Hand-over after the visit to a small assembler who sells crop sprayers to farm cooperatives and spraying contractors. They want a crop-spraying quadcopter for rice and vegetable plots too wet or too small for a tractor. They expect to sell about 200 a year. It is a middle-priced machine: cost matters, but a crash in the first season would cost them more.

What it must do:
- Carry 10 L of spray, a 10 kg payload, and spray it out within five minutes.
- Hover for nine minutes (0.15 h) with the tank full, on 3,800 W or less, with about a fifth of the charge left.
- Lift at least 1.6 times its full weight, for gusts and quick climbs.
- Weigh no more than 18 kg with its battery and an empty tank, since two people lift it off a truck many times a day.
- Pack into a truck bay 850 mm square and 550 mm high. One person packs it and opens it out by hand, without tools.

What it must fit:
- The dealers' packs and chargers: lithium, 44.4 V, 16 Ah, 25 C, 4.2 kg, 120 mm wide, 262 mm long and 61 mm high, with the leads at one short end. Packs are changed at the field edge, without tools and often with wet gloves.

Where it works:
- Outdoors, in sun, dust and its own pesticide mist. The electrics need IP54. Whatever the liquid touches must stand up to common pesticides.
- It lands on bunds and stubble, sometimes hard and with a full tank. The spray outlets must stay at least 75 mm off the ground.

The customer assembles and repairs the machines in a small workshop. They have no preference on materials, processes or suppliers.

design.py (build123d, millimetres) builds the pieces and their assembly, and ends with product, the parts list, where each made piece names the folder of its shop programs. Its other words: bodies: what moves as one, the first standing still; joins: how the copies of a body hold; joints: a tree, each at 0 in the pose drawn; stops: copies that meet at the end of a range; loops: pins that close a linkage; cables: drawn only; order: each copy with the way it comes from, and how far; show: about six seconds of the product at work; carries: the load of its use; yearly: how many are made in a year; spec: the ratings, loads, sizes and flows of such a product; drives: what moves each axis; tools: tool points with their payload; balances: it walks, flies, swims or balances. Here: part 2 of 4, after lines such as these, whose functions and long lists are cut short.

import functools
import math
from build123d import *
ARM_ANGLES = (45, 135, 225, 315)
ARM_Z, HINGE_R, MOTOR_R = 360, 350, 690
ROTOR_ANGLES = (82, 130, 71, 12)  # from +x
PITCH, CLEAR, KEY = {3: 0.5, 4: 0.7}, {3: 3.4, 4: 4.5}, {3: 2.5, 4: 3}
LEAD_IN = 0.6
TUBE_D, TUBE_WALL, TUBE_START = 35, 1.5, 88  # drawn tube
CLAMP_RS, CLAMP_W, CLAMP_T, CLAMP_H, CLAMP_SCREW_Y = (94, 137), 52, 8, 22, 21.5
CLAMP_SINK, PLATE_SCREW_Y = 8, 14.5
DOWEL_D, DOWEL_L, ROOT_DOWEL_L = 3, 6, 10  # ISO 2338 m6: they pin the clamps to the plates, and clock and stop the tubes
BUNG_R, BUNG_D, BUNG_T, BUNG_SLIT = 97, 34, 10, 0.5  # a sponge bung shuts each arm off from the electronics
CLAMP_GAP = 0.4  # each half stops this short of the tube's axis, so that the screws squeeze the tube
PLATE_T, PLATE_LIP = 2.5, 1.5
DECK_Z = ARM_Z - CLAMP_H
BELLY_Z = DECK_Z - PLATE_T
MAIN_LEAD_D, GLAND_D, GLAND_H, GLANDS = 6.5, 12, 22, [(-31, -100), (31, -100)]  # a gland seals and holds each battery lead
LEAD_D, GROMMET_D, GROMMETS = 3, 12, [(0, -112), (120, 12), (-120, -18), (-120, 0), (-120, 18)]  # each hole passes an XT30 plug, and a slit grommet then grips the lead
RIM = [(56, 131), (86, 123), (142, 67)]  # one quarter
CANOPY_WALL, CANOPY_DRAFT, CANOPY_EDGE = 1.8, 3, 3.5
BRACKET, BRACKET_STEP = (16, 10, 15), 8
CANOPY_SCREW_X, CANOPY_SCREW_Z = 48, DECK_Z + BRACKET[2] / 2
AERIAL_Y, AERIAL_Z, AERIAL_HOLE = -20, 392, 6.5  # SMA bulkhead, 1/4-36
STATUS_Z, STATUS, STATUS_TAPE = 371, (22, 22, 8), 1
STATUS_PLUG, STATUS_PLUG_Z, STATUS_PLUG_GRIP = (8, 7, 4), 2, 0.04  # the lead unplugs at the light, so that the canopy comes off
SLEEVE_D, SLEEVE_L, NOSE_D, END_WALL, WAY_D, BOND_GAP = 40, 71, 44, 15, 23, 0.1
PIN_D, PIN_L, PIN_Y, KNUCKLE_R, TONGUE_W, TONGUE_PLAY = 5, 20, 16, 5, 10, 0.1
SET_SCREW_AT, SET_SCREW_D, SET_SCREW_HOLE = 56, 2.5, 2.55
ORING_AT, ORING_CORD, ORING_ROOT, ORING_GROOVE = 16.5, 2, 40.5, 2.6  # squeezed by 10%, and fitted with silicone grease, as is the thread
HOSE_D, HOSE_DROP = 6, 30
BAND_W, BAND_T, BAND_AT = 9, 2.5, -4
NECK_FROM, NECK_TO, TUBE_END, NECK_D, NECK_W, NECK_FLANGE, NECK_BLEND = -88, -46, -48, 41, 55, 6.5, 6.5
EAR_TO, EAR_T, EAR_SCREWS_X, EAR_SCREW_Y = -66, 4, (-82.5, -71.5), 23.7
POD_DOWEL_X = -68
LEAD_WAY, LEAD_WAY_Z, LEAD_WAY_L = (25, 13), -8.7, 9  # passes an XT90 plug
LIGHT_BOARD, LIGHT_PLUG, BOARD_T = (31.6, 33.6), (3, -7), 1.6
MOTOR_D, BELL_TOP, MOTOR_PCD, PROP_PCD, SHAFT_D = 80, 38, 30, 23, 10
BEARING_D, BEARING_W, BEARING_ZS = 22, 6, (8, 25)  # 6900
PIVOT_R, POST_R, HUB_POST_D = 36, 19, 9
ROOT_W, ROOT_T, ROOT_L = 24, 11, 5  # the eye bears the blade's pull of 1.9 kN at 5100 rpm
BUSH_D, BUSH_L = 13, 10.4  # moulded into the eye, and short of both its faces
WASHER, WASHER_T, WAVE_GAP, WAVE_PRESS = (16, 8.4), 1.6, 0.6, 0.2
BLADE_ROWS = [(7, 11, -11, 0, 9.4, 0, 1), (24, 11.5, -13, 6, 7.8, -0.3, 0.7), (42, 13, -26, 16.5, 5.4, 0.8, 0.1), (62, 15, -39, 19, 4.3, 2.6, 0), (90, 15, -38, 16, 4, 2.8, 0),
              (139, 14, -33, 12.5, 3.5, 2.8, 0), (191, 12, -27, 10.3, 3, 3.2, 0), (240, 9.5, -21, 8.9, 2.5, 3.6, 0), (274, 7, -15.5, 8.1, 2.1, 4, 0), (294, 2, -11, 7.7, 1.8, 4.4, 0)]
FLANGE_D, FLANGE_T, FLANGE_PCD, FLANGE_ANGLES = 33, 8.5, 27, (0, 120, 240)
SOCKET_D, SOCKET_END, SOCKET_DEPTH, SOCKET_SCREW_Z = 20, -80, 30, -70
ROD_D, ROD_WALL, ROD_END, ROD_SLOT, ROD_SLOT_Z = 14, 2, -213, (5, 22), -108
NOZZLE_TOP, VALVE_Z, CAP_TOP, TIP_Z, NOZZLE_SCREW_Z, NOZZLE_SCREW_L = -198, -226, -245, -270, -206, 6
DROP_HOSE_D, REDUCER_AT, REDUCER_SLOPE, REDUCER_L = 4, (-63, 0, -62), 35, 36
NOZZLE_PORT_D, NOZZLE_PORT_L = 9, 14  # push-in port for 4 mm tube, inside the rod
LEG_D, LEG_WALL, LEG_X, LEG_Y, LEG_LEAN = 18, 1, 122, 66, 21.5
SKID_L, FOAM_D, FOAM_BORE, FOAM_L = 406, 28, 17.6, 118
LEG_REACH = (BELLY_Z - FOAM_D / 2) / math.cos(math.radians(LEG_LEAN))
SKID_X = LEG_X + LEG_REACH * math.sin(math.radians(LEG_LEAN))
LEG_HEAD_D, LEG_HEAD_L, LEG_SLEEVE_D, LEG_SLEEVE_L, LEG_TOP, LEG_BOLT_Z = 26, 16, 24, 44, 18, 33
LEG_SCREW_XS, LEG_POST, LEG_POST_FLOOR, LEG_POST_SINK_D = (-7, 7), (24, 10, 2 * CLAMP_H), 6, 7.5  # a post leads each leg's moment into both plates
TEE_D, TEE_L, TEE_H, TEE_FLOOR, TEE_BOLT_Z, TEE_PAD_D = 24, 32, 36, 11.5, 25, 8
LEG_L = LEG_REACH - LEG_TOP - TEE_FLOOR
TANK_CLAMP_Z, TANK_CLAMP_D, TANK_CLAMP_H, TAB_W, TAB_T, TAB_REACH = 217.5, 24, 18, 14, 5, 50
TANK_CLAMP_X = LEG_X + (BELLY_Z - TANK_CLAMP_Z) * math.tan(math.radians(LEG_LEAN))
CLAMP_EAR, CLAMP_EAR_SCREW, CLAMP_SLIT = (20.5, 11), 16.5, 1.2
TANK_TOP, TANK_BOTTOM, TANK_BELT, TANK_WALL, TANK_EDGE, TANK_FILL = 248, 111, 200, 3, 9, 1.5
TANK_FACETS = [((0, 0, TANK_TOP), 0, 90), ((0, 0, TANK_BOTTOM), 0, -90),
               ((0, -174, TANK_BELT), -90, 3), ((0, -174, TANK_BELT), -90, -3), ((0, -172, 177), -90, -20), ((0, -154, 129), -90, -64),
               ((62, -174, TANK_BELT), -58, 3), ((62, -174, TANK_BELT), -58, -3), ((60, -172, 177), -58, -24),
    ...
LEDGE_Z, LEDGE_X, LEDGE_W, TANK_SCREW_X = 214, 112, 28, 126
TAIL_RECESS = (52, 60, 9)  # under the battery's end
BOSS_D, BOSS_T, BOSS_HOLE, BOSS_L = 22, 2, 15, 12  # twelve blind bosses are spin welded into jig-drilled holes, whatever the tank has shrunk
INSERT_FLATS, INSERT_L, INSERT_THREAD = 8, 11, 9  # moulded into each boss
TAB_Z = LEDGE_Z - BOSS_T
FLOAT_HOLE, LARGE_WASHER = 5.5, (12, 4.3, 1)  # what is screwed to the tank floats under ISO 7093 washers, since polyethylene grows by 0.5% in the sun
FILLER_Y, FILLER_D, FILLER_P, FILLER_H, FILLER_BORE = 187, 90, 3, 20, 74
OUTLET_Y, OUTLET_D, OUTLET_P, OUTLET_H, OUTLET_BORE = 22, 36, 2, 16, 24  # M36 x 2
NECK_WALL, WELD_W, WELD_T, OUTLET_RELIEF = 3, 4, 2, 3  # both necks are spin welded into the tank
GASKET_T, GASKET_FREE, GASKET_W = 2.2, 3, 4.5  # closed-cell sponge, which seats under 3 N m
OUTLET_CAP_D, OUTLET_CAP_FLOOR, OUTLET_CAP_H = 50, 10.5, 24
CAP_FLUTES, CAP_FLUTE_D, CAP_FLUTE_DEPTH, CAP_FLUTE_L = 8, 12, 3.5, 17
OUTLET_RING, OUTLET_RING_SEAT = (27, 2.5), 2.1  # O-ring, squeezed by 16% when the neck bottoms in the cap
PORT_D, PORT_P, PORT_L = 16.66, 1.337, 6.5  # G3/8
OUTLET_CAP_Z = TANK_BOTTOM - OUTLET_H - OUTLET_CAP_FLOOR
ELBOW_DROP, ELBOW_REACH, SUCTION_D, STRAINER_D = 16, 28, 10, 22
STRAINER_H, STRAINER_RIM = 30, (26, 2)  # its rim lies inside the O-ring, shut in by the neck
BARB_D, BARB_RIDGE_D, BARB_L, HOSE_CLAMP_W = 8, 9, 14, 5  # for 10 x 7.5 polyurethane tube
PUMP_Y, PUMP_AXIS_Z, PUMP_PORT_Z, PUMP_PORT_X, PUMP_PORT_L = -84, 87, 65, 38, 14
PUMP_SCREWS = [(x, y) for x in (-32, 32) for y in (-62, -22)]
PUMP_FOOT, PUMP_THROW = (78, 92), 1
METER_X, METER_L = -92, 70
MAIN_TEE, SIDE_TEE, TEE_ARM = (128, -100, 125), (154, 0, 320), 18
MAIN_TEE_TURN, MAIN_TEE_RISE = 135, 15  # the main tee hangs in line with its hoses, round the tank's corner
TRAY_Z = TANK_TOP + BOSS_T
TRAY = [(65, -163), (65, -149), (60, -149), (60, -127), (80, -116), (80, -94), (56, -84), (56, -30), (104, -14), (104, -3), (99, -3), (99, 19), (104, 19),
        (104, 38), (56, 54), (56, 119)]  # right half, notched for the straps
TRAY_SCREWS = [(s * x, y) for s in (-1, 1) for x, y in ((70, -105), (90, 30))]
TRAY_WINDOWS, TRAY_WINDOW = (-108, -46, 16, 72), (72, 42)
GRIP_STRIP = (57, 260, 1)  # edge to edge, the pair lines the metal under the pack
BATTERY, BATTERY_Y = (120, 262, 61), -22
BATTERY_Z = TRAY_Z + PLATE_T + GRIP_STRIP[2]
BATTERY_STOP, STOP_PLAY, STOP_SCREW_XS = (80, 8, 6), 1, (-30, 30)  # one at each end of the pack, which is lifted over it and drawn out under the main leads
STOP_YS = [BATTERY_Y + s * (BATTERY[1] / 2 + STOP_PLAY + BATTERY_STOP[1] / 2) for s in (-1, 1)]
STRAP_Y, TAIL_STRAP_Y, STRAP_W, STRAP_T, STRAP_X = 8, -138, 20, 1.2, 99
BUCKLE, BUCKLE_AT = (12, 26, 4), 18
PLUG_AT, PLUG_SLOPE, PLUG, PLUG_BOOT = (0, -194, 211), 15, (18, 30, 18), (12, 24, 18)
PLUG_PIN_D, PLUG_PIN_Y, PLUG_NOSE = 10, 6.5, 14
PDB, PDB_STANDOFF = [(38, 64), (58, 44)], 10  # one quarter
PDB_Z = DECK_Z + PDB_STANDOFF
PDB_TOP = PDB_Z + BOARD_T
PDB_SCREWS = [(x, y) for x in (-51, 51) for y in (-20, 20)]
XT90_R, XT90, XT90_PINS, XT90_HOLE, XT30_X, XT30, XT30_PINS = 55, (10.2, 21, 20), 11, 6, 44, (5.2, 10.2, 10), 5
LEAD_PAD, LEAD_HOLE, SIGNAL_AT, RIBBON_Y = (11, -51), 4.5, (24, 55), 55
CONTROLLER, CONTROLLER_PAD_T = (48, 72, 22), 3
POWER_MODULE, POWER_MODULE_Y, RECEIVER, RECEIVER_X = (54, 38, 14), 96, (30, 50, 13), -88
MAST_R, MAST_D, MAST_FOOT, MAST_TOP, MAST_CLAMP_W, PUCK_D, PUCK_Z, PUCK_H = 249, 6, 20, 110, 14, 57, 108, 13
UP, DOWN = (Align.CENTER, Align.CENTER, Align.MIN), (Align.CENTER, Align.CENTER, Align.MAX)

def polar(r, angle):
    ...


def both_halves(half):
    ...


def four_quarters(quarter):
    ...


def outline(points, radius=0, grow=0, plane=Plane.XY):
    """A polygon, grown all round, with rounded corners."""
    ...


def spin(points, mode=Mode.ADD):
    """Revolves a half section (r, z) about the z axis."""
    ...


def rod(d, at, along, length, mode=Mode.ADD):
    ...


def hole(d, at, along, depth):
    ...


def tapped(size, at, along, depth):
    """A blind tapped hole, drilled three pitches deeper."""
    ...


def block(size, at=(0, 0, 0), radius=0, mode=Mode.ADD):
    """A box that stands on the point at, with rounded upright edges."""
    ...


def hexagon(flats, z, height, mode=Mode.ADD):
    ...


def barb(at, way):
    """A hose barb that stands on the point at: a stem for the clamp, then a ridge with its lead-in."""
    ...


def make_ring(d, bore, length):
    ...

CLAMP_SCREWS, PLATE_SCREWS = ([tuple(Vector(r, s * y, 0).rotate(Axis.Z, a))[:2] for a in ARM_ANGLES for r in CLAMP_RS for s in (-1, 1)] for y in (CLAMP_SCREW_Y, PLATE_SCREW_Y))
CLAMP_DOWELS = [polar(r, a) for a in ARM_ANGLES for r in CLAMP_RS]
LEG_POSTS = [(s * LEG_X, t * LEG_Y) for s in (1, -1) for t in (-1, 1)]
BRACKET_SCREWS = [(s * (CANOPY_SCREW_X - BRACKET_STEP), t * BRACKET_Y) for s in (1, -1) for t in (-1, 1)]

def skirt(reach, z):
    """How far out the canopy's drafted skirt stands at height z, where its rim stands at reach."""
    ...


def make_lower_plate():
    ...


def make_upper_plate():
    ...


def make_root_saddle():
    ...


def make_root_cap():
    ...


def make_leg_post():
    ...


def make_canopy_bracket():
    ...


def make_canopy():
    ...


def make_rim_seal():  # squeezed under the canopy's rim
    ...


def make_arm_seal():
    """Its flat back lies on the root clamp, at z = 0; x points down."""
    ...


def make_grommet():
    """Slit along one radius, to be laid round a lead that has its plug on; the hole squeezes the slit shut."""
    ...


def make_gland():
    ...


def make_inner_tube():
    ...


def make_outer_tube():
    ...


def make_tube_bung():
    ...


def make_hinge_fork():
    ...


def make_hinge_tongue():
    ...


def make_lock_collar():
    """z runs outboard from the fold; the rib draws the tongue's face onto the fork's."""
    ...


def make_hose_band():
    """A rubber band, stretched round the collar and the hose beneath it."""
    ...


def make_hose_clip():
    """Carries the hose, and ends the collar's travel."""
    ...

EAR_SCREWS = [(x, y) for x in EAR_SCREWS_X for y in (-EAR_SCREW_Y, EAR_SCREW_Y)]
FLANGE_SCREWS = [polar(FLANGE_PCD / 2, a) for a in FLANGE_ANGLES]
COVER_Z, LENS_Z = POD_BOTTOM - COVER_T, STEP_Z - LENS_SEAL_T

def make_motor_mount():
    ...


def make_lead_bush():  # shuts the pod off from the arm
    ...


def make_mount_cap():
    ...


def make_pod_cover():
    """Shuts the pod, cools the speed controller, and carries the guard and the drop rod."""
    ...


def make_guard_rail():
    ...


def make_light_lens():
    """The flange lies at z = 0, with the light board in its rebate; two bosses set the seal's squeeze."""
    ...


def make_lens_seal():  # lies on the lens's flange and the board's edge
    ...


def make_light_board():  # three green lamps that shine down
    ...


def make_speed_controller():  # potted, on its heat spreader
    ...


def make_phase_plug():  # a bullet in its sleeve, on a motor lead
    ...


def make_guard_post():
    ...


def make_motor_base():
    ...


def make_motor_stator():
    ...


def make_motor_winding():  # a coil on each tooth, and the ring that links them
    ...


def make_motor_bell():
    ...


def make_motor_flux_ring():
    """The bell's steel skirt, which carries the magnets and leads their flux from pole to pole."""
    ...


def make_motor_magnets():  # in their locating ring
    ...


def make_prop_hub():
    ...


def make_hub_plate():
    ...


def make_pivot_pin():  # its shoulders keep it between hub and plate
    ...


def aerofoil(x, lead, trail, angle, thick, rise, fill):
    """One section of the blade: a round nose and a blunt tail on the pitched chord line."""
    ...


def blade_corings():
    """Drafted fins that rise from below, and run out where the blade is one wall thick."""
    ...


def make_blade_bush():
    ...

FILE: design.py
@functools.cache
def make_blade_ccw():
    """The pivot stands at the origin, and the leading edge faces +y."""
    r = ROOT_W / 2
    with BuildPart() as blade:
        loft([aerofoil(*row) for row in BLADE_ROWS])
        with BuildSketch():
            with BuildLine():
                ThreePointArc((0, r), (-r, 0), (0, -r))
                Polyline((0, -r), (ROOT_L, -r), (r - 2, -r / 2), (r - 2, r / 2), (ROOT_L, r), (0, r))
            make_face()
        extrude(amount=ROOT_T / 2, both=True, taper=2)
        Hole(BUSH_D / 2)
        add(blade_corings(), mode=Mode.SUBTRACT)
    return blade.part


def make_blade_cw():
    with BuildPart() as blade:
        add(mirror(make_blade_ccw(), Plane.XZ, mode=Mode.PRIVATE))
    return blade.part


# Drop rod and nozzle, in the pod's frame

ROD_TOP = SOCKET_END + SOCKET_DEPTH


def make_rod_socket():
    flange, sleeve, bore, under = FLANGE_D / 2, SOCKET_D / 2, (ROD_D + BOND_GAP) / 2, COVER_Z - FLANGE_T
    with BuildPart() as socket:
        spin([(5, COVER_Z), (flange - 0.5, COVER_Z), (flange, COVER_Z - 0.5), (flange, under + 0.5), (flange - 0.5, under), (sleeve, under), (sleeve, SOCKET_END + 0.5),
              (sleeve - 0.5, SOCKET_END), (bore + 0.5, SOCKET_END), (bore, SOCKET_END + 0.5), (bore, ROD_TOP), (5, ROD_TOP)])
        for x, y in FLANGE_SCREWS:
            hole(CLEAR[3], (x, y, COVER_Z), (0, 0, -1), FLANGE_T)
        hole(3, (0, 0, SOCKET_SCREW_Z), (-1, 0, 0), SOCKET_D)
    return socket.part


def make_drop_rod():
    with BuildPart() as tube:
        add(Pos(Z=ROD_END) * make_ring(ROD_D, ROD_D - 2 * ROD_WALL, ROD_TOP - ROD_END))
        with BuildSketch(Plane.YZ):
            with Locations((0, ROD_SLOT_Z)):
                SlotOverall(ROD_SLOT[1], ROD_SLOT[0], rotation=90)  # the hose goes in here
        extrude(amount=-ROD_D, mode=Mode.SUBTRACT)
    return tube.part


def make_nozzle_body():
    """The liquid comes in at the push-in port, passes the valve's chamber, and returns to the outlet."""
    port, top = NOZZLE_PORT_D / 2, ROD_END + NOZZLE_PORT_L
    with BuildPart() as body:
        spin([(0, top), (port - 0.4, top), (port, top - 0.4), (port, ROD_END), (7.05, ROD_END), (7.05, NOZZLE_TOP), (9, NOZZLE_TOP), (9, ROD_END - 3), (7.5, ROD_END - 5),
              (7.5, CAP_TOP + 4), (9, CAP_TOP + 4), (9, CAP_TOP - 10), (0, CAP_TOP - 10)])
        rod(18, (8, 0, VALVE_Z), (-1, 0, 0), 28)
        rod(8, (7.1, 0, NOZZLE_SCREW_Z), (1, 0, 0), NOZZLE_SCREW_L - 0.1)
        hole(3, (6.5, 0, NOZZLE_SCREW_Z), (1, 0, 0), NOZZLE_SCREW_L + 1)
        hole(DROP_HOSE_D + 2, (0, 0, top), (0, 0, -1), 5)
        hole(DROP_HOSE_D + 0.2, (0, 0, top), (0, 0, -1), NOZZLE_PORT_L - 2)
        hole(2.6, (0, 0, top), (0, 0, -1), top - VALVE_Z - 3)
        hole(4, (0, 0, CAP_TOP - 10), (0, 0, 1), VALVE_Z - CAP_TOP + 9)
        for z in (4.5, -3):
            hole(3, (1.5, 0, VALVE_Z + z), (-1, 0, 0), 20)
        hole(14, (-17, 0, VALVE_Z), (-1, 0, 0), 3)
    return body.part


def make_valve_cap():
    """Ribbed nut and spring housing of the anti-drip valve; z runs inboard."""
    with BuildPart() as cap:
        spin([(9, 12), (13, 12), (13, 23), (11, 25), (8, 25), (7.5, 38), (6.5, 39), (0, 39), (0, 20), (9, 20)])
        with Locations((0, 0, 12)):
            with PolarLocations(13, 8):
                Cylinder(1.5, 11, align=UP)
    return cap.part


def make_nozzle_cap():
    with BuildPart() as cap:
        spin([(9, CAP_TOP), (11.5, CAP_TOP), (12, CAP_TOP - 1), (12, CAP_TOP - 11), (10, CAP_TOP - 18), (7, TIP_Z + 2), (4.5, TIP_Z + 2), (4.5, CAP_TOP - 12), (7.5, CAP_TOP - 12),
              (7.5, CAP_TOP - 10), (9, CAP_TOP - 10)])
        for s in (-1, 1):
            wing = [(s * 11, CAP_TOP - 2), (s * 15, CAP_TOP - 3), (s * 15, CAP_TOP - 16), (s * 8, TIP_Z + 2), (s * 6, TIP_Z + 2)]
            extrude(outline(wing, plane=Plane.YZ), 1.5, both=True)
    return cap.part


def make_nozzle_tip():
    with BuildPart() as tip:
        spin([(2, CAP_TOP - 10), (7.5, CAP_TOP - 10), (7.5, CAP_TOP - 12), (4.5, CAP_TOP - 12), (4.5, TIP_Z + 1), (3, TIP_Z), (0.45, TIP_Z), (0.45, TIP_Z + 2), (2, TIP_Z + 4)])
        block((0.8, 10, 1.2), (0, 0, TIP_Z), mode=Mode.SUBTRACT)
    return tip.part


# Landing gear; z runs up the leg

def level(z=0):
    """A level plane, as a leg sees it."""
    return Plane((0, 0, z)).rotated((0, LEG_LEAN, 0))


def make_leg_socket():
    head, sleeve, bore = LEG_HEAD_D / 2, LEG_SLEEVE_D / 2, (LEG_D + BOND_GAP) / 2
    with BuildPart() as socket:
        spin([(0, 6), (head, 6), (head, 2 - LEG_HEAD_L), (sleeve, -LEG_HEAD_L), (sleeve, 0.5 - LEG_SLEEVE_L), (sleeve - 0.5, -LEG_SLEEVE_L),
              (bore + 0.5, -LEG_SLEEVE_L), (bore, 0.5 - LEG_SLEEVE_L), (bore, -LEG_TOP), (0, -LEG_TOP)])
        split(bisect_by=level(), keep=Keep.BOTTOM)
        for x in LEG_SCREW_XS:
            tapped(4, level().from_local_coords((x, 0)), -level().z_dir, 8.6)
        hole(CLEAR[3], (0, -head, -LEG_BOLT_Z), (0, 1, 0), LEG_HEAD_D)
    return socket.part


def make_leg():
    with BuildPart() as leg:
        add(make_ring(LEG_D, LEG_D - 2 * LEG_WALL, LEG_L))
        hole(CLEAR[3], (0, -LEG_D, LEG_L + LEG_TOP - LEG_BOLT_Z), (0, 1, 0), 2 * LEG_D)
        hole(CLEAR[3], (-LEG_D, 0, TEE_BOLT_Z - TEE_FLOOR), (1, 0, 0), 2 * LEG_D)
    return leg.part


def make_skid():
    with BuildPart() as skid:
        add(Pos(Z=-SKID_L / 2) * make_ring(LEG_D, LEG_D - 2 * LEG_WALL, SKID_L))
        for z in (-LEG_Y, LEG_Y):
            hole(CLEAR[3], (-LEG_D, 0, z), (1, 0, 0), 2 * LEG_D)
    return skid.part


def tee_cores():
    """The three drafted bores: the leg's, and the skid's from each end, each with a lead-in."""
    bore, draft = (LEG_D + BOND_GAP) / 2, math.tan(math.radians(0.5))
    ends = [((0, 0, TEE_FLOOR), (0, 0, 1), TEE_H - TEE_FLOOR), ((0, 0, 0), (0, 1, 0), TEE_L / 2), ((0, 0, 0), (0, -1, 0), TEE_L / 2)]
    cores = []
    for at, way, length in ends:
        mouth = bore + length * draft
        with BuildPart() as core:
            spin([(0, 0), (bore, 0), (mouth, length - 2 * LEAD_IN), (mouth + LEAD_IN, length), (0, length)])
        cores.append(Plane(at, z_dir=way) * core.solid())
    return cores


def make_skid_tee():
    with BuildPart() as tee:
        rod(TEE_D, (0, -TEE_L / 2, 0), (0, 1, 0), TEE_L)
        rod(TEE_D - 1, (0, 0, 0), (0, 0, 1), TEE_H)
        with BuildSketch(Plane.YZ):
            with Locations((0, 0), (0, TEE_BOLT_Z)):
                Circle(TEE_PAD_D / 2 + 0.6)
        extrude(amount=TEE_D / 2 + 0.5, both=True, taper=3)
        add(tee_cores(), mode=Mode.SUBTRACT)
        for z in (0, TEE_BOLT_Z):
            hole(CLEAR[3], (-TEE_D, 0, z), (1, 0, 0), 2 * TEE_D)
    return tee.part


def make_skid_foam():
    return make_ring(FOAM_D, FOAM_BORE, FOAM_L)


def make_skid_plug():
    with BuildPart() as plug:
        bore = LEG_D / 2 - LEG_WALL
        spin([(0, 1.2), (bore - 2, 1.2), (bore - 1.5, 2.5), (LEG_D / 2 - 1, 2.5), (LEG_D / 2, 1.5), (LEG_D / 2, 0), (bore + 0.2, 0), (bore + 0.2, -11), (bore - 1, -12), (bore - 2, -12), (bore - 2, 0), (0, 0)])
    return plug.part


TAB_TOP = TAB_Z - TANK_CLAMP_Z


def tank_clamp_plan():
    with BuildSketch() as plan:
        Circle(TANK_CLAMP_D / 2)
        Rectangle(TAB_REACH, TAB_W, align=(Align.MAX, Align.CENTER))
        Rectangle(*CLAMP_EAR, align=(Align.MIN, Align.CENTER))
        fillet([v for v in plan.vertices() if abs(v.X) < TANK_CLAMP_D / 2 and abs(v.Y) > 1], 3.2)
        fillet([v for v in plan.vertices() if abs(v.X) > TANK_CLAMP_D / 2 + 2], 1)
    return plan.sketch


def tank_clamp_side():
    """The ring's band and the level tab, seen along y."""
    height = lambda x, z: z / math.cos(math.radians(LEG_LEAN)) - x * math.tan(math.radians(LEG_LEAN))
    root, end, h = -TANK_CLAMP_D / 2, -TAB_REACH - 1, TANK_CLAMP_H / 2
    with BuildSketch(Plane.XZ) as side:
        Polygon((TAB_REACH, -h), (TAB_REACH, h), (root, h), (root, height(root, TAB_TOP)), (end, height(end, TAB_TOP)), (end, height(end, TAB_TOP - TAB_T)),
                (root, height(root, TAB_TOP - TAB_T)), (root, -h), align=None)
        fillet([v for v in side.vertices() if abs(v.X - root) < 0.01 and abs(v.Y) < h - 0.01], 3.2)
    return side.sketch


def make_tank_clamp():
    with BuildPart() as clamp:
        extrude(tank_clamp_plan(), TANK_CLAMP_H, both=True)
        extrude(tank_clamp_side(), TANK_CLAMP_D, both=True, mode=Mode.INTERSECT)
        Hole((LEG_D + BOND_GAP) / 2)
        chamfer([e for e in clamp.edges().filter_by(GeomType.CIRCLE) if abs(2 * e.radius - LEG_D - BOND_GAP) < 0.01], LEAD_IN)
        Box(TAB_REACH, CLAMP_SLIT, 2 * TANK_CLAMP_H, align=(Align.MIN, Align.CENTER, Align.CENTER), mode=Mode.SUBTRACT)
        hole(CLEAR[3], (CLAMP_EAR_SCREW, 0, 0), (0, -1, 0), CLAMP_EAR[1])
        hole(3, (CLAMP_EAR_SCREW, 0, 0), (0, 1, 0), CLAMP_EAR[1])
        hole(FLOAT_HOLE, level().from_local_coords((TANK_SCREW_X - TANK_CLAMP_X, 0, TAB_TOP)), -level().z_dir, TAB_T)
    return clamp.part


# Tank and plumbing

TANK_SCREWS = [(s * TANK_SCREW_X, t * LEG_Y) for s in (1, -1) for t in (-1, 1)]
# the mouth of each boss's hole, and the way into the tank
BOSSES = [((x, y, z), way) for spots, z, way in ((TRAY_SCREWS, TANK_TOP, -1), (PUMP_SCREWS, TANK_BOTTOM, 1), (TANK_SCREWS, LEDGE_Z, 1)) for x, y in spots]


@functools.cache
def tank_form(inset):
    """The closed tank as a solid, inset from its outer skin."""
    with BuildPart() as form:
        with Locations((0, 0, TANK_BELT)):
            Box(600, 600, 600)
        for (x, y, z), bearing, rise in TANK_FACETS:
            flat, up = polar(1, rise)
            for s in (1, -1) if x else (1,):
                way = Vector(s * polar(flat, bearing)[0], polar(flat, bearing)[1], up)
                split(bisect_by=Plane(Vector(s * x, y, z) - way * TANK_EDGE, z_dir=way), keep=Keep.BOTTOM)
        offset(amount=TANK_EDGE - inset)
        for x, y in TANK_SCREWS:  # the tank rests on four ledges
            with BuildPart(mode=Mode.SUBTRACT) as recess:
                with BuildSketch(Plane.XY.offset(LEDGE_Z + inset)):
                    with Locations((math.copysign(LEDGE_X + 30, x), y)):
                        RectangleRounded(60 + 2 * inset, LEDGE_W + 2 * inset, 6 + inset)
                extrude(amount=-LEDGE_Z + TANK_BOTTOM, taper=-2)
                fillet(recess.faces().sort_by(Axis.Z)[-1].edges(), 2 + inset)
        with BuildPart(mode=Mode.SUBTRACT) as recess:
            width, length, depth = TAIL_RECESS
            with BuildSketch(Plane.XY.offset(TANK_TOP - depth - inset)):
                with Locations((0, TANK_FACETS[2][0][1])):
                    RectangleRounded(width + 2 * inset, 2 * length + 2 * inset, 8 + inset)
            extrude(amount=2 * depth + inset, taper=-5)
            fillet(recess.faces().sort_by(Axis.Z)[0].edges(), 3 + inset)
    return form.part


def make_tank():
    with BuildPart() as tank:
        add(tank_form(0))
        add(offset(tank_form(TANK_WALL + TANK_FILL), TANK_FILL, mode=Mode.PRIVATE), mode=Mode.SUBTRACT)  # the melt fills the inside corners
        hole(FILLER_BORE + 2 * NECK_WALL, (0, FILLER_Y, TANK_TOP), (0, 0, -1), 2 * TANK_WALL)
        hole(OUTLET_BORE + 2 * NECK_WALL, (0, OUTLET_Y, TANK_BOTTOM), (0, 0, 1), 2 * TANK_WALL)
        for at, way in BOSSES:
            hole(BOSS_HOLE, at, (0, 0, way), 2 * TANK_WALL)
    return tank.part


def tank_neck(d, bore, height):
    """A threaded neck on its welding flange; the pilot stands in the tank's wall, below z = 0."""
    pilot, flange = bore / 2 + NECK_WALL - 0.1, d / 2 + WELD_W
    with BuildPart() as neck:
        spin([(bore / 2, -TANK_WALL), (pilot, -TANK_WALL), (pilot, 0), (flange, 0), (flange, WELD_T), (d / 2, WELD_T), (d / 2, height - 1), (d / 2 - 1, height), (bore / 2, height)])
    return neck.part


def make_tank_boss():  # its flange lies on the tank at z = 0
    pilot = BOSS_HOLE / 2 - 0.1
    with BuildPart() as boss:
        spin([(0, -BOSS_L), (pilot - 1, -BOSS_L), (pilot, 1 - BOSS_L), (pilot, 0), (BOSS_D / 2, 0), (BOSS_D / 2, BOSS_T), (0, BOSS_T)])
        hexagon(INSERT_FLATS, BOSS_T - INSERT_L, INSERT_L, Mode.SUBTRACT)
    return boss.part


def make_filler_neck():
    return tank_neck(FILLER_D, FILLER_BORE, FILLER_H)


def make_outlet_neck():
    with BuildPart() as neck:
        add(tank_neck(OUTLET_D, OUTLET_BORE, OUTLET_H))
        add(Pos(Z=WELD_T) * make_ring(OUTLET_D + 2, OUTLET_D - 1.5 * OUTLET_P, OUTLET_RELIEF), mode=Mode.SUBTRACT)
    return neck.part


def make_filler_cap():
    """The lid's underside lies at z = 0; the vent stands in the middle."""
    r = FILLER_D / 2
    with BuildPart() as cap:
        spin([(1, 0), (r, 0), (r, -17), (r + 3, -17), (r + 3, 1), (r + 1, 3), (8, 3), (7, 8), (1, 8)])
        with Locations((0, 0, -17)):
            with PolarLocations(r + 3, 12):
                Cylinder(2, 17, align=UP)
    return cap.part


def make_filler_gasket():
    return make_ring(FILLER_D - 1, FILLER_D - 1 - 2 * GASKET_W, GASKET_FREE)


def make_outlet_cap():  # fluted for the hand; it holds the O-ring and the strainer
    r, thread, floor = OUTLET_CAP_D / 2, OUTLET_D / 2, OUTLET_CAP_FLOOR
    ring, seat = OUTLET_RING[0] / 2 + OUTLET_RING[1], floor - OUTLET_RING_SEAT
    with BuildPart() as cap:
        spin([(PORT_D / 2, 0), (r - 1.5, 0), (r, 1.5), (r, OUTLET_CAP_H - 0.5), (r - 0.5, OUTLET_CAP_H), (thread, OUTLET_CAP_H), (thread, floor + 3),
              (thread + 0.2, floor + 3), (thread + 0.2, floor), (ring, floor), (ring, seat), (PORT_D / 2, seat)])
        with PolarLocations(r - CAP_FLUTE_DEPTH + CAP_FLUTE_D / 2, CAP_FLUTES):
            Cylinder(CAP_FLUTE_D / 2, CAP_FLUTE_L, align=UP, mode=Mode.SUBTRACT)
    return cap.part


def make_strainer():
    r, h, rim, rim_t = STRAINER_D / 2, STRAINER_H, STRAINER_RIM[0] / 2, STRAINER_RIM[1]
    with BuildPart() as strainer:
        spin([(r - 1, 0), (rim, 0), (rim, rim_t), (r, rim_t), (r, h - 2), (r - 2, h), (0, h), (0, h - 1), (r - 2.4, h - 1), (r - 1, h - 2.4)])
        with Locations((0, 0, 5)):
            with PolarLocations(r, 12):
                Box(4, 2, h - 9, align=UP, mode=Mode.SUBTRACT)
    return strainer.part


def make_outlet_elbow():
    """Push-in elbow; its hexagon seats at z = 0, the thread points up, and the hose goes in from -x."""
    with BuildPart() as elbow:
        hexagon(20, -6, 6)
        rod(PORT_D, (0, 0, 0), (0, 0, 1), PORT_L)
        rod(17, (0, 0, -6), (0, 0, -1), ELBOW_DROP - 6)
        rod(19, (10, 0, -ELBOW_DROP), (-1, 0, 0), ELBOW_REACH + 7)
        hole(8.4, (0, 0, PORT_L), (0, 0, -1), PORT_L + ELBOW_DROP + 3)
        hole(SUCTION_D + 0.2, (3, 0, -ELBOW_DROP), (-1, 0, 0), ELBOW_REACH + 3)
        hole(SUCTION_D + 2, (3 - ELBOW_REACH, 0, -ELBOW_DROP), (1, 0, 0), 5)
    return elbow.part


def make_release_collar(hose, rim=3.6):
    with BuildPart() as collar:
        r = hose / 2
        spin([(r + 0.1, -5), (r + 1, -5), (r + 1, 0.5), (r + rim, 0.5), (r + rim, 3.5), (r + rim - 0.6, 4), (r + 0.1, 4)])
    return collar.part


def make_hose_clamp():
    """An ear clamp, crimped on the suction tube behind a barb's ridge."""
    bore = SUCTION_D - 0.2
    with BuildPart() as clamp:
        Cylinder(bore / 2 + 0.5, HOSE_CLAMP_W, align=UP)
        block((4, 5, HOSE_CLAMP_W), (bore / 2 + 1, 0, 0), 1)
        Hole(bore / 2)
    return clamp.part


def make_hose_tee():
    """The run lies along y, and the branch points down."""
    with BuildPart() as tee:
        for way in ((0, 1, 0), (0, -1, 0), (0, 0, -1)):
            rod(13, Vector(way) * 7, way, TEE_ARM - 7)
            hole(HOSE_D + 2, Vector(way) * (TEE_ARM - 5), way, 5)
        rod(11, (0, -7, 0), (0, 1, 0), 14)
        rod(10.5, (0, 0, 0), (0, 0, -1), 7)
        hole(HOSE_D + 0.2, (0, -TEE_ARM, 0), (0, 1, 0), 2 * TEE_ARM)
        hole(HOSE_D, (0, 0, 0), (0, 0, -1), TEE_ARM)
    return tee.part


def make_hose_reducer():
    big, small = HOSE_D / 2 + 0.1, DROP_HOSE_D / 2 + 0.1
    with BuildPart() as reducer:
        spin([(big + 0.9, 0), (6.5, 0), (6.5, 13), (4.5, 16), (4.5, 22), (5.5, 24), (5.5, REDUCER_L), (small + 0.9, REDUCER_L), (small + 0.9, REDUCER_L - 5),
              (small, REDUCER_L - 5), (small, 16), (big, 16), (big, 5), (big + 0.9, 5)])
    return reducer.part


METER_SHOULDER = METER_L / 2 - BARB_L


def make_flow_meter():
    with BuildPart() as meter:
        rod(15, (-METER_SHOULDER, 0, 0), (1, 0, 0), 2 * METER_SHOULDER)
        for s in (-1, 1):
            barb((s * METER_SHOULDER, 0, 0), (s, 0, 0))
        rod(30, (4, 0, -9), (0, 0, 1), 19)
        block((12, 10, 4), (4, 0, 10), 1)
        hole(6, (-METER_L / 2, 0, 0), (1, 0, 0), METER_L)
        hole(24, (4, 0, -5), (0, 0, 1), 10)
    return meter.part


def pump_foot():
    with BuildSketch() as foot:
        with Locations((0, PUMP_SCREWS[1][1] + 8)):
            RectangleRounded(*PUMP_FOOT, 6, align=(Align.CENTER, Align.MAX))
        with Locations(*PUMP_SCREWS):
            Circle(FLOAT_HOLE / 2, mode=Mode.SUBTRACT)
    return foot.sketch


PUMP_FOOT_Z, PUMP_HEAD_Z = TANK_BOTTOM - BOSS_T - 3, PUMP_AXIS_Z - 13

PUMP_HEAD_SCREWS = [(x, PUMP_Y + y) for x in (-16, 16) for y in (-14, 14)]


def make_pump_case():
    """Foot, crank case and motor can of the diaphragm pump."""
    shaft = Vector(0, PUMP_Y, PUMP_AXIS_Z)
    with BuildPart() as case:
        extrude(Pos(Z=PUMP_FOOT_Z) * pump_foot(), 3)
        block((46, 42, PUMP_FOOT_Z - PUMP_HEAD_Z), (0, PUMP_Y, PUMP_HEAD_Z), 5)
        block((20, 44, 8), (0, PUMP_Y + 44, PUMP_FOOT_Z - 8))
        rod(42, shaft + (0, 23.5, 0), (0, 1, 0), 47.5)
        rod(24, shaft + (0, 21, 0), (0, 1, 0), 3)
        hole(12, shaft + (0, 19, 0), (0, 1, 0), 6)
        for x, y in PUMP_HEAD_SCREWS:
            hole(3, (x, y, PUMP_HEAD_Z), (0, 0, 1), 10)
        hole(37, shaft + (0, 25, 0), (0, 1, 0), 43)
        hole(6.1, shaft + (0, -18, 0), (0, 1, 0), 45)
        block((30.2, 12.2, PUMP_AXIS_Z + 14 - PUMP_HEAD_Z), (0, PUMP_Y, PUMP_HEAD_Z), mode=Mode.SUBTRACT)
        for k in range(6):
            x, z = polar(12, 60 * k)
            hole(5, shaft + (x, 71, z), (0, -1, 0), 4)
    return case.part


def make_pump_head():
    """Valve head under the diaphragm's chamber, with push-in ports for the suction and the pressure tube."""
    with BuildPart() as head:
        block((50, 46, 4), (0, PUMP_Y, PUMP_HEAD_Z - 4), 5)
        block((44, 40, 20), (0, PUMP_Y, PUMP_HEAD_Z - 22), 6)
        for s, tube in ((-1, SUCTION_D), (1, HOSE_D)):
            mouth, inward = (s * PUMP_PORT_X, PUMP_Y, PUMP_PORT_Z), (-s, 0, 0)
            rod(tube + 7, mouth, inward, PUMP_PORT_L + 4)
            hole(tube + 2, mouth, inward, 5)
            hole(tube + 0.2, mouth, inward, PUMP_PORT_L)
        for x, y in PUMP_HEAD_SCREWS:
            hole(CLEAR[3], (x, y, PUMP_HEAD_Z), (0, 0, -1), 22)
        hole(5, (-PUMP_PORT_X, PUMP_Y, PUMP_PORT_Z), (1, 0, 0), 2 * PUMP_PORT_X)
        hole(32.1, (0, PUMP_Y, PUMP_HEAD_Z), (0, 0, -1), PUMP_HEAD_Z - PUMP_PORT_Z)
    return head.part


def make_pump_stator():  # z runs from the eccentric toward the motor
    with BuildPart() as stator:
        spin([(3.2, 19), (6, 19), (6, 34), (8, 34), (8, 56), (3.2, 56)])
        with Locations((0, 0, 34)):
            with PolarLocations(11, 12):
                Box(7, 3.4, 22, align=UP)
    return stator.part


def make_pump_rotor():  # bell, shaft and eccentric
    with BuildPart() as rotor:
        spin([(0, -17.9), (3, -17.9), (3, 60), (15, 60), (15, 30), (18, 30), (18, 64), (0, 64)])
        rod(19, (PUMP_THROW, 0, -6), (0, 0, 1), 12)
    return rotor.part


def make_pump_yoke():  # the eccentric runs in its slot and works the diaphragm's plate
    with BuildPart() as yoke:
        block((30, 12, 24), (0, PUMP_Y, PUMP_AXIS_Z - 12))
        block((19.1 + 2 * PUMP_THROW + 1, 12, 19.1), (0, PUMP_Y, PUMP_AXIS_Z - 19.1 / 2), mode=Mode.SUBTRACT)
        rod(10, (0, PUMP_Y, PUMP_AXIS_Z - 12), (0, 0, -1), PUMP_AXIS_Z - 10 - PUMP_HEAD_Z)
        rod(32, (0, PUMP_Y, PUMP_HEAD_Z - 1.5), (0, 0, -1), 2)
    return yoke.part

# Battery

STOP_SCREWS = [(x, y) for y in STOP_YS for x in STOP_SCREW_XS]


def make_battery_tray():
    with BuildPart() as tray:
        extrude(outline(both_halves(TRAY), 2.2), PLATE_T)
        for y in TRAY_WINDOWS:
            block((*TRAY_WINDOW, PLATE_T), (0, y, 0), 8, Mode.SUBTRACT)
        with Locations(*TRAY_SCREWS):
            Hole(FLOAT_HOLE / 2)
        with Locations(*STOP_SCREWS):
            Hole(CLEAR[3] / 2)
    return tray.part


def make_battery_stop():
    with BuildPart() as stop:
        Box(*BATTERY_STOP, align=UP)
        with Locations(*[(x, 0) for x in STOP_SCREW_XS]):
            Hole(3 / 2)
    return stop.part


def make_grip_strip():  # keeps the battery from sliding
    with BuildPart() as strip:
        block(GRIP_STRIP, radius=3)
    return strip.part


def make_battery():
    w, length, h = BATTERY
    with BuildPart() as pack:
        Box(w - 2, length - 2, h - 1, align=UP)
        fillet(pack.edges().filter_by(Axis.Y), 4)
        for s in (-1, 1):
            with BuildPart() as end_cap:
                with Locations((0, s * (length / 2 - 14), 0)):
                    Box(w, 28, h, align=UP)
                fillet(end_cap.edges(), 4)
    return pack.part


def make_battery_strap(half_tray, inset):
    """A loop under the tray and over the battery, which doubles back through its buckle; inset: how far the pack lies inside its end caps."""
    top, half = BATTERY_Z - TRAY_Z + BATTERY[2] - inset, BATTERY[0] / 2 - inset
    inside = both_halves([(half_tray, 0), *([(half_tray, PLATE_T)] if inset else []), (half + 0.4 * inset, top - 2.6), (half - 3, top)])
    foot = Vector(half_tray, 0, PLATE_T)
    run = (Vector(half + 0.4 * inset, 0, top - 2.6) - foot).normalized()
    with BuildPart() as strap:
        extrude(outline(inside, 0, STRAP_T, Plane.XZ), STRAP_W / 2, both=True)
        with Locations(Plane(foot + run * BUCKLE_AT, run, (run.Z, 0, -run.X)).offset(STRAP_T / 2)):
            Box(*BUCKLE, align=UP)
        extrude(outline(inside, plane=Plane.XZ), STRAP_W / 2, both=True, mode=Mode.SUBTRACT)
    return strap.part


def make_battery_plug(male):
    """One half of the keyed two-pole anti-spark plug, with its boot; the halves meet at z = 0."""
    body, end = PLUG[2], PLUG[2] + PLUG_BOOT[2]
    with BuildPart() as plug:
        keyed(PLUG, 0, body)
        loft([outline(four_quarters([(w / 2, d / 2)]), 5, plane=Plane.XY.offset(z)) for w, d, z in ((PLUG[0] - 2, PLUG[1] - 3, body), (*PLUG_BOOT[:2], end))], ruled=True)
        if male:
            keyed(PLUG, 0, PLUG_NOSE, -1.2, Mode.SUBTRACT)
        else:
            keyed(PLUG, -PLUG_NOSE, PLUG_NOSE, -1.3)
        for y in (-PLUG_PIN_Y, PLUG_PIN_Y):
            if male:
                rod(PLUG_PIN_D, (0, y, PLUG_NOSE), (0, 0, -1), PLUG_NOSE - 2)
            else:
                hole(PLUG_PIN_D, (0, y, -PLUG_NOSE), (0, 0, 1), PLUG_NOSE)
            hole(MAIN_LEAD_D, (0, y, end), (0, 0, -1), 10)
    return plug.part


# Electronics

def make_distribution_board():
    with BuildPart() as board:
        extrude(outline(four_quarters(PDB), 4), BOARD_T)
        with Locations(*PDB_SCREWS):
            Hole(3.2 / 2)
        with Locations((-LEAD_PAD[0], LEAD_PAD[1]), LEAD_PAD):
            Hole(LEAD_HOLE / 2)
        with PolarLocations(XT90_R, 4, ARM_ANGLES[0]), GridLocations(0, XT90_PINS, 1, 2):
            Hole(XT90_HOLE / 2)
        with GridLocations(2 * XT30_X, XT30_PINS, 2, 2):
            Hole(1.8 / 2)
    return board.part


def keyed(size, z, height, grow=0, mode=Mode.ADD):
    """The section of an XT plug, with two corners cut off for polarity."""
    w, d = size[0] / 2, size[1] / 2
    extrude(outline(both_halves([(w, -d), (w, d - w * 0.6), (w * 0.4, d)]), 1.5 + grow, grow, plane=Plane.XY.offset(z)), height, dir=(0, 0, 1), mode=mode)


def make_xt_socket(size):
    with BuildPart() as socket:
        keyed(size, 0, size[2] / 2)
        keyed(size, 0, size[2], -0.8)
    return socket.part


def make_xt_plug(size):
    with BuildPart() as plug:
        keyed(size, size[2] / 2, size[2])
        keyed(size, size[2] / 2, size[2] / 2, -0.82, Mode.SUBTRACT)
    return plug.part


def make_case(size):
    """A cased electronic unit, with a socket at each end."""
    w, d, h = size
    with BuildPart() as case:
        block(size, radius=3)
        chamfer(case.faces().sort_by(Axis.Z)[-1].edges(), 1)
        for s in (-1, 1):
            block((w - 12, 8, h - 7), (0, s * d / 2, 3), mode=Mode.SUBTRACT)
    return case.part


def make_controller_pad():
    with BuildPart() as pad:
        block((CONTROLLER[0] - 4, CONTROLLER[1] - 4, CONTROLLER_PAD_T), radius=3)
    return pad.part


def make_status_light():
    with BuildPart() as light:
        block(STATUS, radius=3)
        chamfer(light.faces().sort_by(Axis.Z)[-1].edges(), 1)
        hole(7, (0, 0, STATUS[2]), (0, 0, -1), 1)
        block((STATUS_PLUG[0], STATUS_PLUG[1] - STATUS_PLUG_GRIP, STATUS_PLUG[2]), (-STATUS[0] / 2, 0, STATUS_PLUG_Z), mode=Mode.SUBTRACT)
    return light.part


def make_status_plug():
    with BuildPart() as plug:
        block(STATUS_PLUG, (-STATUS[0] / 2, 0, STATUS_PLUG_Z))
    return plug.part


def make_status_tape():
    with BuildPart() as tape:
        block((STATUS[0] - 2, STATUS[1] - 2, STATUS_TAPE), radius=2)
    return tape.part


def make_status_lamp():
    with BuildPart() as lamp:
        spin([(0, 0), (3.5, 0), (3.5, 1.4), (2, 2.4), (0, 2.7)])
    return lamp.part


def make_aerial():
    """A whip on a right-angled SMA foot; z points out of the wall, and x down."""
    with BuildPart() as aerial:
        rod(6.35, (0, 0, 0), (0, 0, -1), 7)
        spin([(0, 0), (4.5, 0), (4.5, 4), (5, 4), (5, 20), (4, 22), (4, 30), (0, 30)])
        add(Solid.make_cone(5.5, 5, 58, Plane((-6, 0, 31), z_dir=(1, 0, 0))))
        add(Solid.make_cone(5, 2.5, 96, Plane((52, 0, 31), z_dir=(1, 0, 0))))
    return aerial.part


def make_mast_clamp():
    """The arm runs along x."""
    r = TUBE_D / 2
    with BuildPart() as clamp:
        rod(TUBE_D + 6, (-MAST_CLAMP_W / 2, 0, 0), (1, 0, 0), MAST_CLAMP_W)
        rod(MAST_CLAMP_W - 1, (0, 0, 0), (0, 0, 1), MAST_FOOT + 14)
        block((MAST_CLAMP_W, 8, 12), (0, 0, -r - 11.5))
        hole(TUBE_D, (-MAST_CLAMP_W, 0, 0), (1, 0, 0), 2 * MAST_CLAMP_W)
        hole(MAST_D + 0.2, (0, 0, MAST_FOOT), (0, 0, 1), 14)
        block((MAST_CLAMP_W, 1.6, 2 * r), (0, 0, -2 * r), mode=Mode.SUBTRACT)
        hole(CLEAR[3], (0, -r, -r - 7), (0, 1, 0), TUBE_D)
    return clamp.part


def make_mast():
    with BuildPart() as mast:
        Cylinder(MAST_D / 2, MAST_TOP - MAST_FOOT, align=UP)
    return mast.part


def make_antenna_puck():
    r = PUCK_D / 2
    with BuildPart() as puck:
        with BuildSketch(Plane.XZ):
            with BuildLine():
                Polyline((0, PUCK_H), (0, MAST_TOP - PUCK_Z), (MAST_D / 2 + 0.1, MAST_TOP - PUCK_Z), (MAST_D / 2 + 0.1, -5), (5.5, -5), (7, 0), (r - 5, 0))
                ThreePointArc((r - 5, 0), (r, 4.5), (r - 4, 9))
                ThreePointArc((r - 4, 9), (r / 2, PUCK_H - 1.3), (0, PUCK_H))
            make_face()
        revolve(axis=Axis.Z)
    return puck.part


# Standard parts

def make_insert():
    with BuildPart() as insert:
        hexagon(INSERT_FLATS, -INSERT_L, INSERT_L)
        hole(4, (0, 0, 0), (0, 0, -1), INSERT_THREAD)
    return insert.part


def make_cap_screw(d, length):
    head = {3: 5.5, 4: 7}[d] / 2
    with BuildPart() as screw:
        spin([(0, -length), (d * 0.38, -length), (d / 2, d * 0.12 - length), (d / 2, 0), (head, 0), (head, d * 0.9), (head - d * 0.1, d), (0, d)])
        hexagon(KEY[d], d * 0.45, d, Mode.SUBTRACT)
    return screw.part


def make_button_screw(d, length):
    head, high = 0.95 * d, 0.55 * d
    with BuildPart() as screw:
        spin([(0, -length), (d * 0.38, -length), (d / 2, d * 0.12 - length), (d / 2, 0), (head, 0), (head, high * 0.15), (head * 0.9, high * 0.4), (head * 0.45, high), (0, high)])
        hexagon(KEY[d] - 0.5, high * 0.35, d, Mode.SUBTRACT)
    return screw.part


def make_set_screw(d, length):
    with BuildPart() as screw:
        spin([(0, -length), (d * 0.38, -length), (d / 2, d * 0.12 - length), (d / 2, 0), (0, 0)])
        hexagon(d / 2, -d * 0.4, d, Mode.SUBTRACT)
    return screw.part


def make_nut(flats, bore, height, collar=0):
    with BuildPart() as nut:
        hexagon(flats, 0, height)
        rod(flats * 0.94, (0, 0, 0), (0, 0, 1), height + collar)
        Hole(bore / 2)
    return nut.part


def make_dowel(d, length):
    with BuildPart() as pin:
        Cylinder(d / 2, length, align=UP)
        chamfer(pin.edges().filter_by(GeomType.CIRCLE), d / 16)
    return pin.part


def make_o_ring(bore, cord):
    with BuildPart() as ring:
        Torus((bore + cord) / 2, cord / 2)
    return ring.part


# Places

def facing(at, way):
    """A place whose z axis points along way."""
    return Location(Plane(at, z_dir=way))


ALONG_X, AGAINST_X, FLIP = Rot(0, 90, 0), Rot(0, -90, 0), Rot(180, 0, 0)
ACROSS = Location(Plane.YZ)
ARMS = [Rot(0, 0, a) * Pos(0, 0, ARM_Z) for a in ARM_ANGLES]
FOLDS = [arm * Pos(HINGE_R, 0, 0) for arm in ARMS]
PODS = [arm * Pos(MOTOR_R, 0, 0) for arm in ARMS]
ROTORS = [pod * Rot(0, 0, turn - a) for pod, turn, a in zip(PODS, ROTOR_ANGLES, ARM_ANGLES)]
HUBS = [rotor * Pos(0, 0, BELL_TOP) for rotor in ROTORS]
PIVOTS = [hub * Rot(0, 0, a) * Pos(PIVOT_R, 0, 0) for hub in HUBS for a in (0, 180)]
SIDES = [Rot(0, 0, 0), Rot(0, 0, 180)]
LEGS = [side * Pos(LEG_X, y, BELLY_Z) * Rot(0, -LEG_LEAN, 0) for side, s in zip(SIDES, (1, -1)) for y in (-s * LEG_Y, s * LEG_Y)]
LEG_BOLT_SIDES = (-1, 1, 1, -1)  # heads toward nose and tail
TEES = [leg * Pos(0, 0, -LEG_REACH) for leg in LEGS]
SKIDS = [side * Pos(SKID_X, 0, FOAM_D / 2) * Rot(0, -LEG_LEAN, 0) * Rot(90, 0, 0) for side in SIDES]
TANK_CLAMPS = [leg * Pos(0, 0, (TANK_CLAMP_Z - BELLY_Z) / math.cos(math.radians(LEG_LEAN))) for leg in LEGS]
BRACKETS = [Pos(x + math.copysign(BRACKET_STEP / 2, x), y, CANOPY_SCREW_Z) * SIDES[x < 0] for x, y in BRACKET_SCREWS]
AERIALS = [side * Pos(skirt(RIM[2][0], AERIAL_Z), s * AERIAL_Y, AERIAL_Z) * Rot(0, 90 - CANOPY_DRAFT, 0) for side, s in zip(SIDES, (1, -1))]
STATUS_AT = Pos(0, -skirt(RIM[0][1], STATUS_Z) - STATUS_TAPE, STATUS_Z) * Rot(90 - CANOPY_DRAFT, 0, 0)
MAST_AT = ARMS[0] * Pos(MAST_R, 0, 0)
REDUCERS = [pod * Pos(REDUCER_AT) * Rot(0, 90 + REDUCER_SLOPE, 0) for pod in PODS]
OUTLET = Pos(0, OUTLET_Y, OUTLET_CAP_Z)
BOSSES_AT = [Pos(at) * (FLIP if way > 0 else Pos()) for at, way in BOSSES]
PUMP_AT = Pos(0, PUMP_Y, PUMP_AXIS_Z) * Rot(-90, 0, 0)
METER_AT = Pos(METER_X, OUTLET_Y, OUTLET_CAP_Z - ELBOW_DROP)
HOSE_TEES = [Pos(MAIN_TEE) * Rot(0, 0, MAIN_TEE_TURN) * Rot(-MAIN_TEE_RISE, 0, 0), *[side * Pos(SIDE_TEE) for side in SIDES]]
TEE_PORTS = [facing(Vector(way) * TEE_ARM, way) for way in ((0, 1, 0), (0, -1, 0), (0, 0, -1))]
HOSE_CLAMPS = [METER_AT * facing((s * (METER_SHOULDER + 2), 0, 0), (s, 0, 0)) for s in (-1, 1)]
MAIN_PLUG = Pos(PLUG_AT) * Rot(0, -PLUG_SLOPE, 0) * ALONG_X  # the frame has the pins, and the battery the shrouded sockets
XT_POLARITY = Rot(0, 0, 180)  # an XT socket's cut-off end is minus, and stands over the ground pad
XT90_AT = [Rot(0, 0, a) * Pos(XT90_R, 0, PDB_TOP) * XT_POLARITY for a in ARM_ANGLES]
XT30_AT = [Pos(x, 0, PDB_TOP) * XT_POLARITY for x in (-XT30_X, XT30_X)]
UPPER_Z = ARM_Z + CLAMP_H

if __name__ == "__main__":
    saddle, root_cap, bracket, arm_seal = make_root_saddle(), make_root_cap(), make_canopy_bracket(), make_arm_seal()
    gland, gland_nut, grommet = make_gland(), make_nut(18, GLAND_D, 5), make_grommet()
    inner_tube, outer_tube, fork, tongue, collar = make_inner_tube(), make_outer_tube(), make_hinge_fork(), make_hinge_tongue(), make_lock_collar()
    o_ring, band, clip, hinge_pin = make_o_ring(ORING_ROOT, ORING_CORD), make_hose_band(), make_hose_clip(), make_dowel(PIN_D, PIN_L)
    mount, mount_cap, cover, rail, post = make_motor_mount(), make_mount_cap(), make_pod_cover(), make_guard_rail(), make_guard_post()
    lens, light_board, esc, bush = make_light_lens(), make_light_board(), make_speed_controller(), make_lead_bush()
    lens_seal, phase_plug, bung, blade_bush, leg_post = make_lens_seal(), make_phase_plug(), make_tube_bung(), make_blade_bush(), make_leg_post()
    dowel, root_dowel = make_dowel(DOWEL_D, DOWEL_L), make_dowel(DOWEL_D, ROOT_DOWEL_L)
    motor_base, stator, winding, bell, magnets = make_motor_base(), make_motor_stator(), make_motor_winding(), make_motor_bell(), make_motor_magnets()
    flux_ring, outer_ring, inner_ring = make_motor_flux_ring(), make_ring(BEARING_D, 13.9, BEARING_W), make_ring(13.8, SHAFT_D, BEARING_W)
    hub, hub_plate, pivot_pin, blade_ccw, blade_cw = make_prop_hub(), make_hub_plate(), make_pivot_pin(), make_blade_ccw(), make_blade_cw()
    nylon_washer, wave_washer = make_ring(*WASHER, WASHER_T), make_ring(*WASHER, WAVE_GAP + WAVE_PRESS)
    rod_socket, drop_rod, nozzle, valve_cap, nozzle_cap, tip = make_rod_socket(), make_drop_rod(), make_nozzle_body(), make_valve_cap(), make_nozzle_cap(), make_nozzle_tip()
    leg_socket, leg, skid, tee, foam, skid_plug, tank_clamp = make_leg_socket(), make_leg(), make_skid(), make_skid_tee(), make_skid_foam(), make_skid_plug(), make_tank_clamp()
    insert, tank_boss, grip_strip = make_insert(), make_tank_boss(), make_grip_strip()
    hose_tee, reducer, release = make_hose_tee(), make_hose_reducer(), make_release_collar(HOSE_D)
    small_release, hose_clamp, large_washer, battery_stop = make_release_collar(DROP_HOSE_D, 2.3), make_hose_clamp(), make_ring(*LARGE_WASHER), make_battery_stop()
    xt90_socket, xt90_plug, xt30_socket, xt30_plug = make_xt_socket(XT90), make_xt_plug(XT90), make_xt_socket(XT30), make_xt_plug(XT30)
    standoff, aerial, aerial_nut, lock_nut = make_nut(5.5, 3, PDB_STANDOFF), make_aerial(), make_nut(8, 6.35, 2), make_nut(5.5, 3, 2.4, 1.6)
    m3x10, m3x12, m3x20, m3x30, m4x10 = make_cap_screw(3, 10), make_cap_screw(3, 12), make_cap_screw(3, 20), make_cap_screw(3, 30), make_cap_screw(4, 10)
    button3x6, button3x8, button4x10, button4x12 = make_button_screw(3, 6), make_button_screw(3, 8), make_button_screw(4, 10), make_button_screw(4, 12)
    m4x16, button3x10, button4x8 = make_cap_screw(4, 16), make_button_screw(3, 10), make_button_screw(4, 8)
    hinge_grub, rod_grub, nozzle_grub = make_set_screw(SET_SCREW_D, 4), make_set_screw(3, 3), make_set_screw(3, NOZZLE_SCREW_L)
    assembly = Compound(children=[
        Pos(0, 0, BELLY_Z) * make_lower_plate(),  # Lower plate-1
        Pos(0, 0, UPPER_Z) * make_upper_plate(),  # Upper plate-1
        *[arm * Pos(r, 0, 0) * ALONG_X * Rot(0, 0, 90) * saddle for arm in ARMS for r in CLAMP_RS],  # Root saddle
        *[arm * Pos(r, 0, 0) * ALONG_X * Rot(0, 0, -90) * root_cap for arm in ARMS for r in CLAMP_RS],  # Root cap
        *[Pos(x, y, BELLY_Z) * FLIP * button4x10 for x, y in CLAMP_SCREWS],  # Saddle screw
        *[arm * Pos(CLAMP_RS[0], 0, BELLY_Z - ARM_Z) * root_dowel for arm in ARMS],  # Root dowel
        *[arm * Pos(CLAMP_RS[1], 0, BELLY_Z - ARM_Z) * dowel for arm in ARMS],  # Saddle dowel
        *[Pos(x, y, UPPER_Z + PLATE_T - DOWEL_L) * dowel for x, y in CLAMP_DOWELS],  # Cap dowel
        *[Pos(x, y, UPPER_Z - CLAMP_SINK) * m3x20 for x, y in CLAMP_SCREWS],  # Root screw
        *[Pos(x, y, UPPER_Z + PLATE_T) * button4x8 for x, y in PLATE_SCREWS],  # Deck screw
        *[Pos(x, y, DECK_Z) * leg_post for x, y in LEG_POSTS],  # Leg post
        *[Pos(x, y, UPPER_Z + PLATE_T) * button3x8 for x, y in LEG_POSTS],  # Post screw
        *[Pos(x, y, DECK_Z) * gland for x, y in GLANDS],  # Gland
        *[Pos(x, y, BELLY_Z) * FLIP * gland_nut for x, y in GLANDS],  # Gland nut
        *[Pos(x, y, BELLY_Z) * grommet for x, y in GROMMETS],  # Grommet
        *[place * bracket for place in BRACKETS],  # Canopy bracket
        *[Pos(x, y, BELLY_Z) * FLIP * button3x8 for x, y in BRACKET_SCREWS],  # Bracket screw
        Pos(0, 0, DECK_Z) * make_rim_seal(),  # Rim seal-1
        *[arm * Pos(CLAMP_RS[1] + CLAMP_T / 2, 0, 0) * ALONG_X * arm_seal for arm in ARMS],  # Arm seal
        make_canopy(),  # Canopy-1
        *[facing((s * CANOPY_SCREW_X, t * RIM[0][1], CANOPY_SCREW_Z), (0, t, 0)) * button3x8 for s in (1, -1) for t in (-1, 1)],  # Canopy screw
        *[place * aerial for place in AERIALS],  # Aerial
        *[place * Pos(0, 0, -CANOPY_WALL) * FLIP * aerial_nut for place in AERIALS],  # Aerial nut
        STATUS_AT * FLIP * make_status_tape(),  # Status tape-1
        STATUS_AT * make_status_light(),  # Status light-1
        STATUS_AT * Pos(0, 0, STATUS[2] - 1) * make_status_lamp(),  # Status lamp-1
        STATUS_AT * make_status_plug(),  # Status plug-1
        *[Pos(x, y, DECK_Z) * standoff for x, y in PDB_SCREWS],  # Standoff
        *[Pos(x, y, BELLY_Z) * FLIP * button3x6 for x, y in PDB_SCREWS],  # Standoff screw
        Pos(0, 0, PDB_Z) * make_distribution_board(),  # Distribution board-1
        *[Pos(x, y, PDB_TOP) * button3x6 for x, y in PDB_SCREWS],  # Board screw
        *[place * xt90_socket for place in XT90_AT],  # XT90 socket
        *[place * xt90_plug for place in XT90_AT],  # XT90 plug
        *[place * xt30_socket for place in XT30_AT],  # XT30 socket
        *[place * xt30_plug for place in XT30_AT],  # XT30 plug
        Pos(0, 0, PDB_TOP) * make_controller_pad(),  # Controller pad-1
        Pos(0, 0, PDB_TOP + CONTROLLER_PAD_T) * make_case(CONTROLLER),  # Flight controller-1
        Pos(0, POWER_MODULE_Y, DECK_Z) * make_case(POWER_MODULE),  # Power module-1
        Pos(RECEIVER_X, 0, DECK_Z) * make_case(RECEIVER),  # Receiver-1
        MAST_AT * make_mast_clamp(),  # Mast clamp-1
        MAST_AT * facing((0, -4, -TUBE_D / 2 - 7), (0, -1, 0)) * m3x12,  # Mast screw-1
        MAST_AT * facing((0, 4, -TUBE_D / 2 - 7), (0, 1, 0)) * lock_nut,  # Mast nut-1
        MAST_AT * Pos(0, 0, MAST_FOOT) * make_mast(),  # Mast-1
        MAST_AT * Pos(0, 0, PUCK_Z) * make_antenna_puck(),  # Antenna puck-1
        *[fold * Pos(-END_WALL, 0, 0) * AGAINST_X * inner_tube for fold in FOLDS],  # Inner tube
        *[arm * Pos(BUNG_R, 0, 0) * ACROSS * bung for arm in ARMS],  # Tube bung
        *[fold * ALONG_X * fork for fold in FOLDS],  # Hinge fork
        *[fold * AGAINST_X * tongue for fold in FOLDS],  # Hinge tongue
        *[fold * Pos(0, PIN_Y, -PIN_L / 2) * hinge_pin for fold in FOLDS],  # Hinge pin
        *[fold * Pos(-SET_SCREW_AT, 0, SLEEVE_D / 2) * hinge_grub for fold in FOLDS],  # Fork screw
        *[fold * Pos(SET_SCREW_AT, 0, SLEEVE_D / 2) * hinge_grub for fold in FOLDS],  # Tongue screw
        *[fold * Pos(ORING_AT, 0, 0) * ALONG_X * o_ring for fold in FOLDS],  # O-ring
        *[fold * ALONG_X * collar for fold in FOLDS],  # Lock collar
        *[fold * Pos(BAND_AT, 0, 0) * ALONG_X * band for fold in FOLDS],  # Hose band
        *[fold * Pos(END_WALL, 0, 0) * AGAINST_X * FLIP * outer_tube for fold in FOLDS],  # Outer tube
        *[fold * Pos(SLEEVE_L, 0, 0) * ALONG_X * clip for fold in FOLDS],  # Hose clip
        *[pod * mount for pod in PODS],  # Motor mount
        *[pod * Pos(TUBE_END, 0, LEAD_WAY_Z) * ACROSS * bush for pod in PODS],  # Lead bush
        *[pod * Pos(POD_DOWEL_X, 0, -NECK_D / 2) * dowel for pod in PODS],  # Pod dowel
        *[pod * mount_cap for pod in PODS],  # Mount cap
        *[pod * Pos(x, y, CLAMP_GAP + EAR_T) * m3x10 for pod in PODS for x, y in EAR_SCREWS],  # Ear screw
        *[pod * Pos(0, 0, COVER_Z) * cover for pod in PODS],  # Pod cover
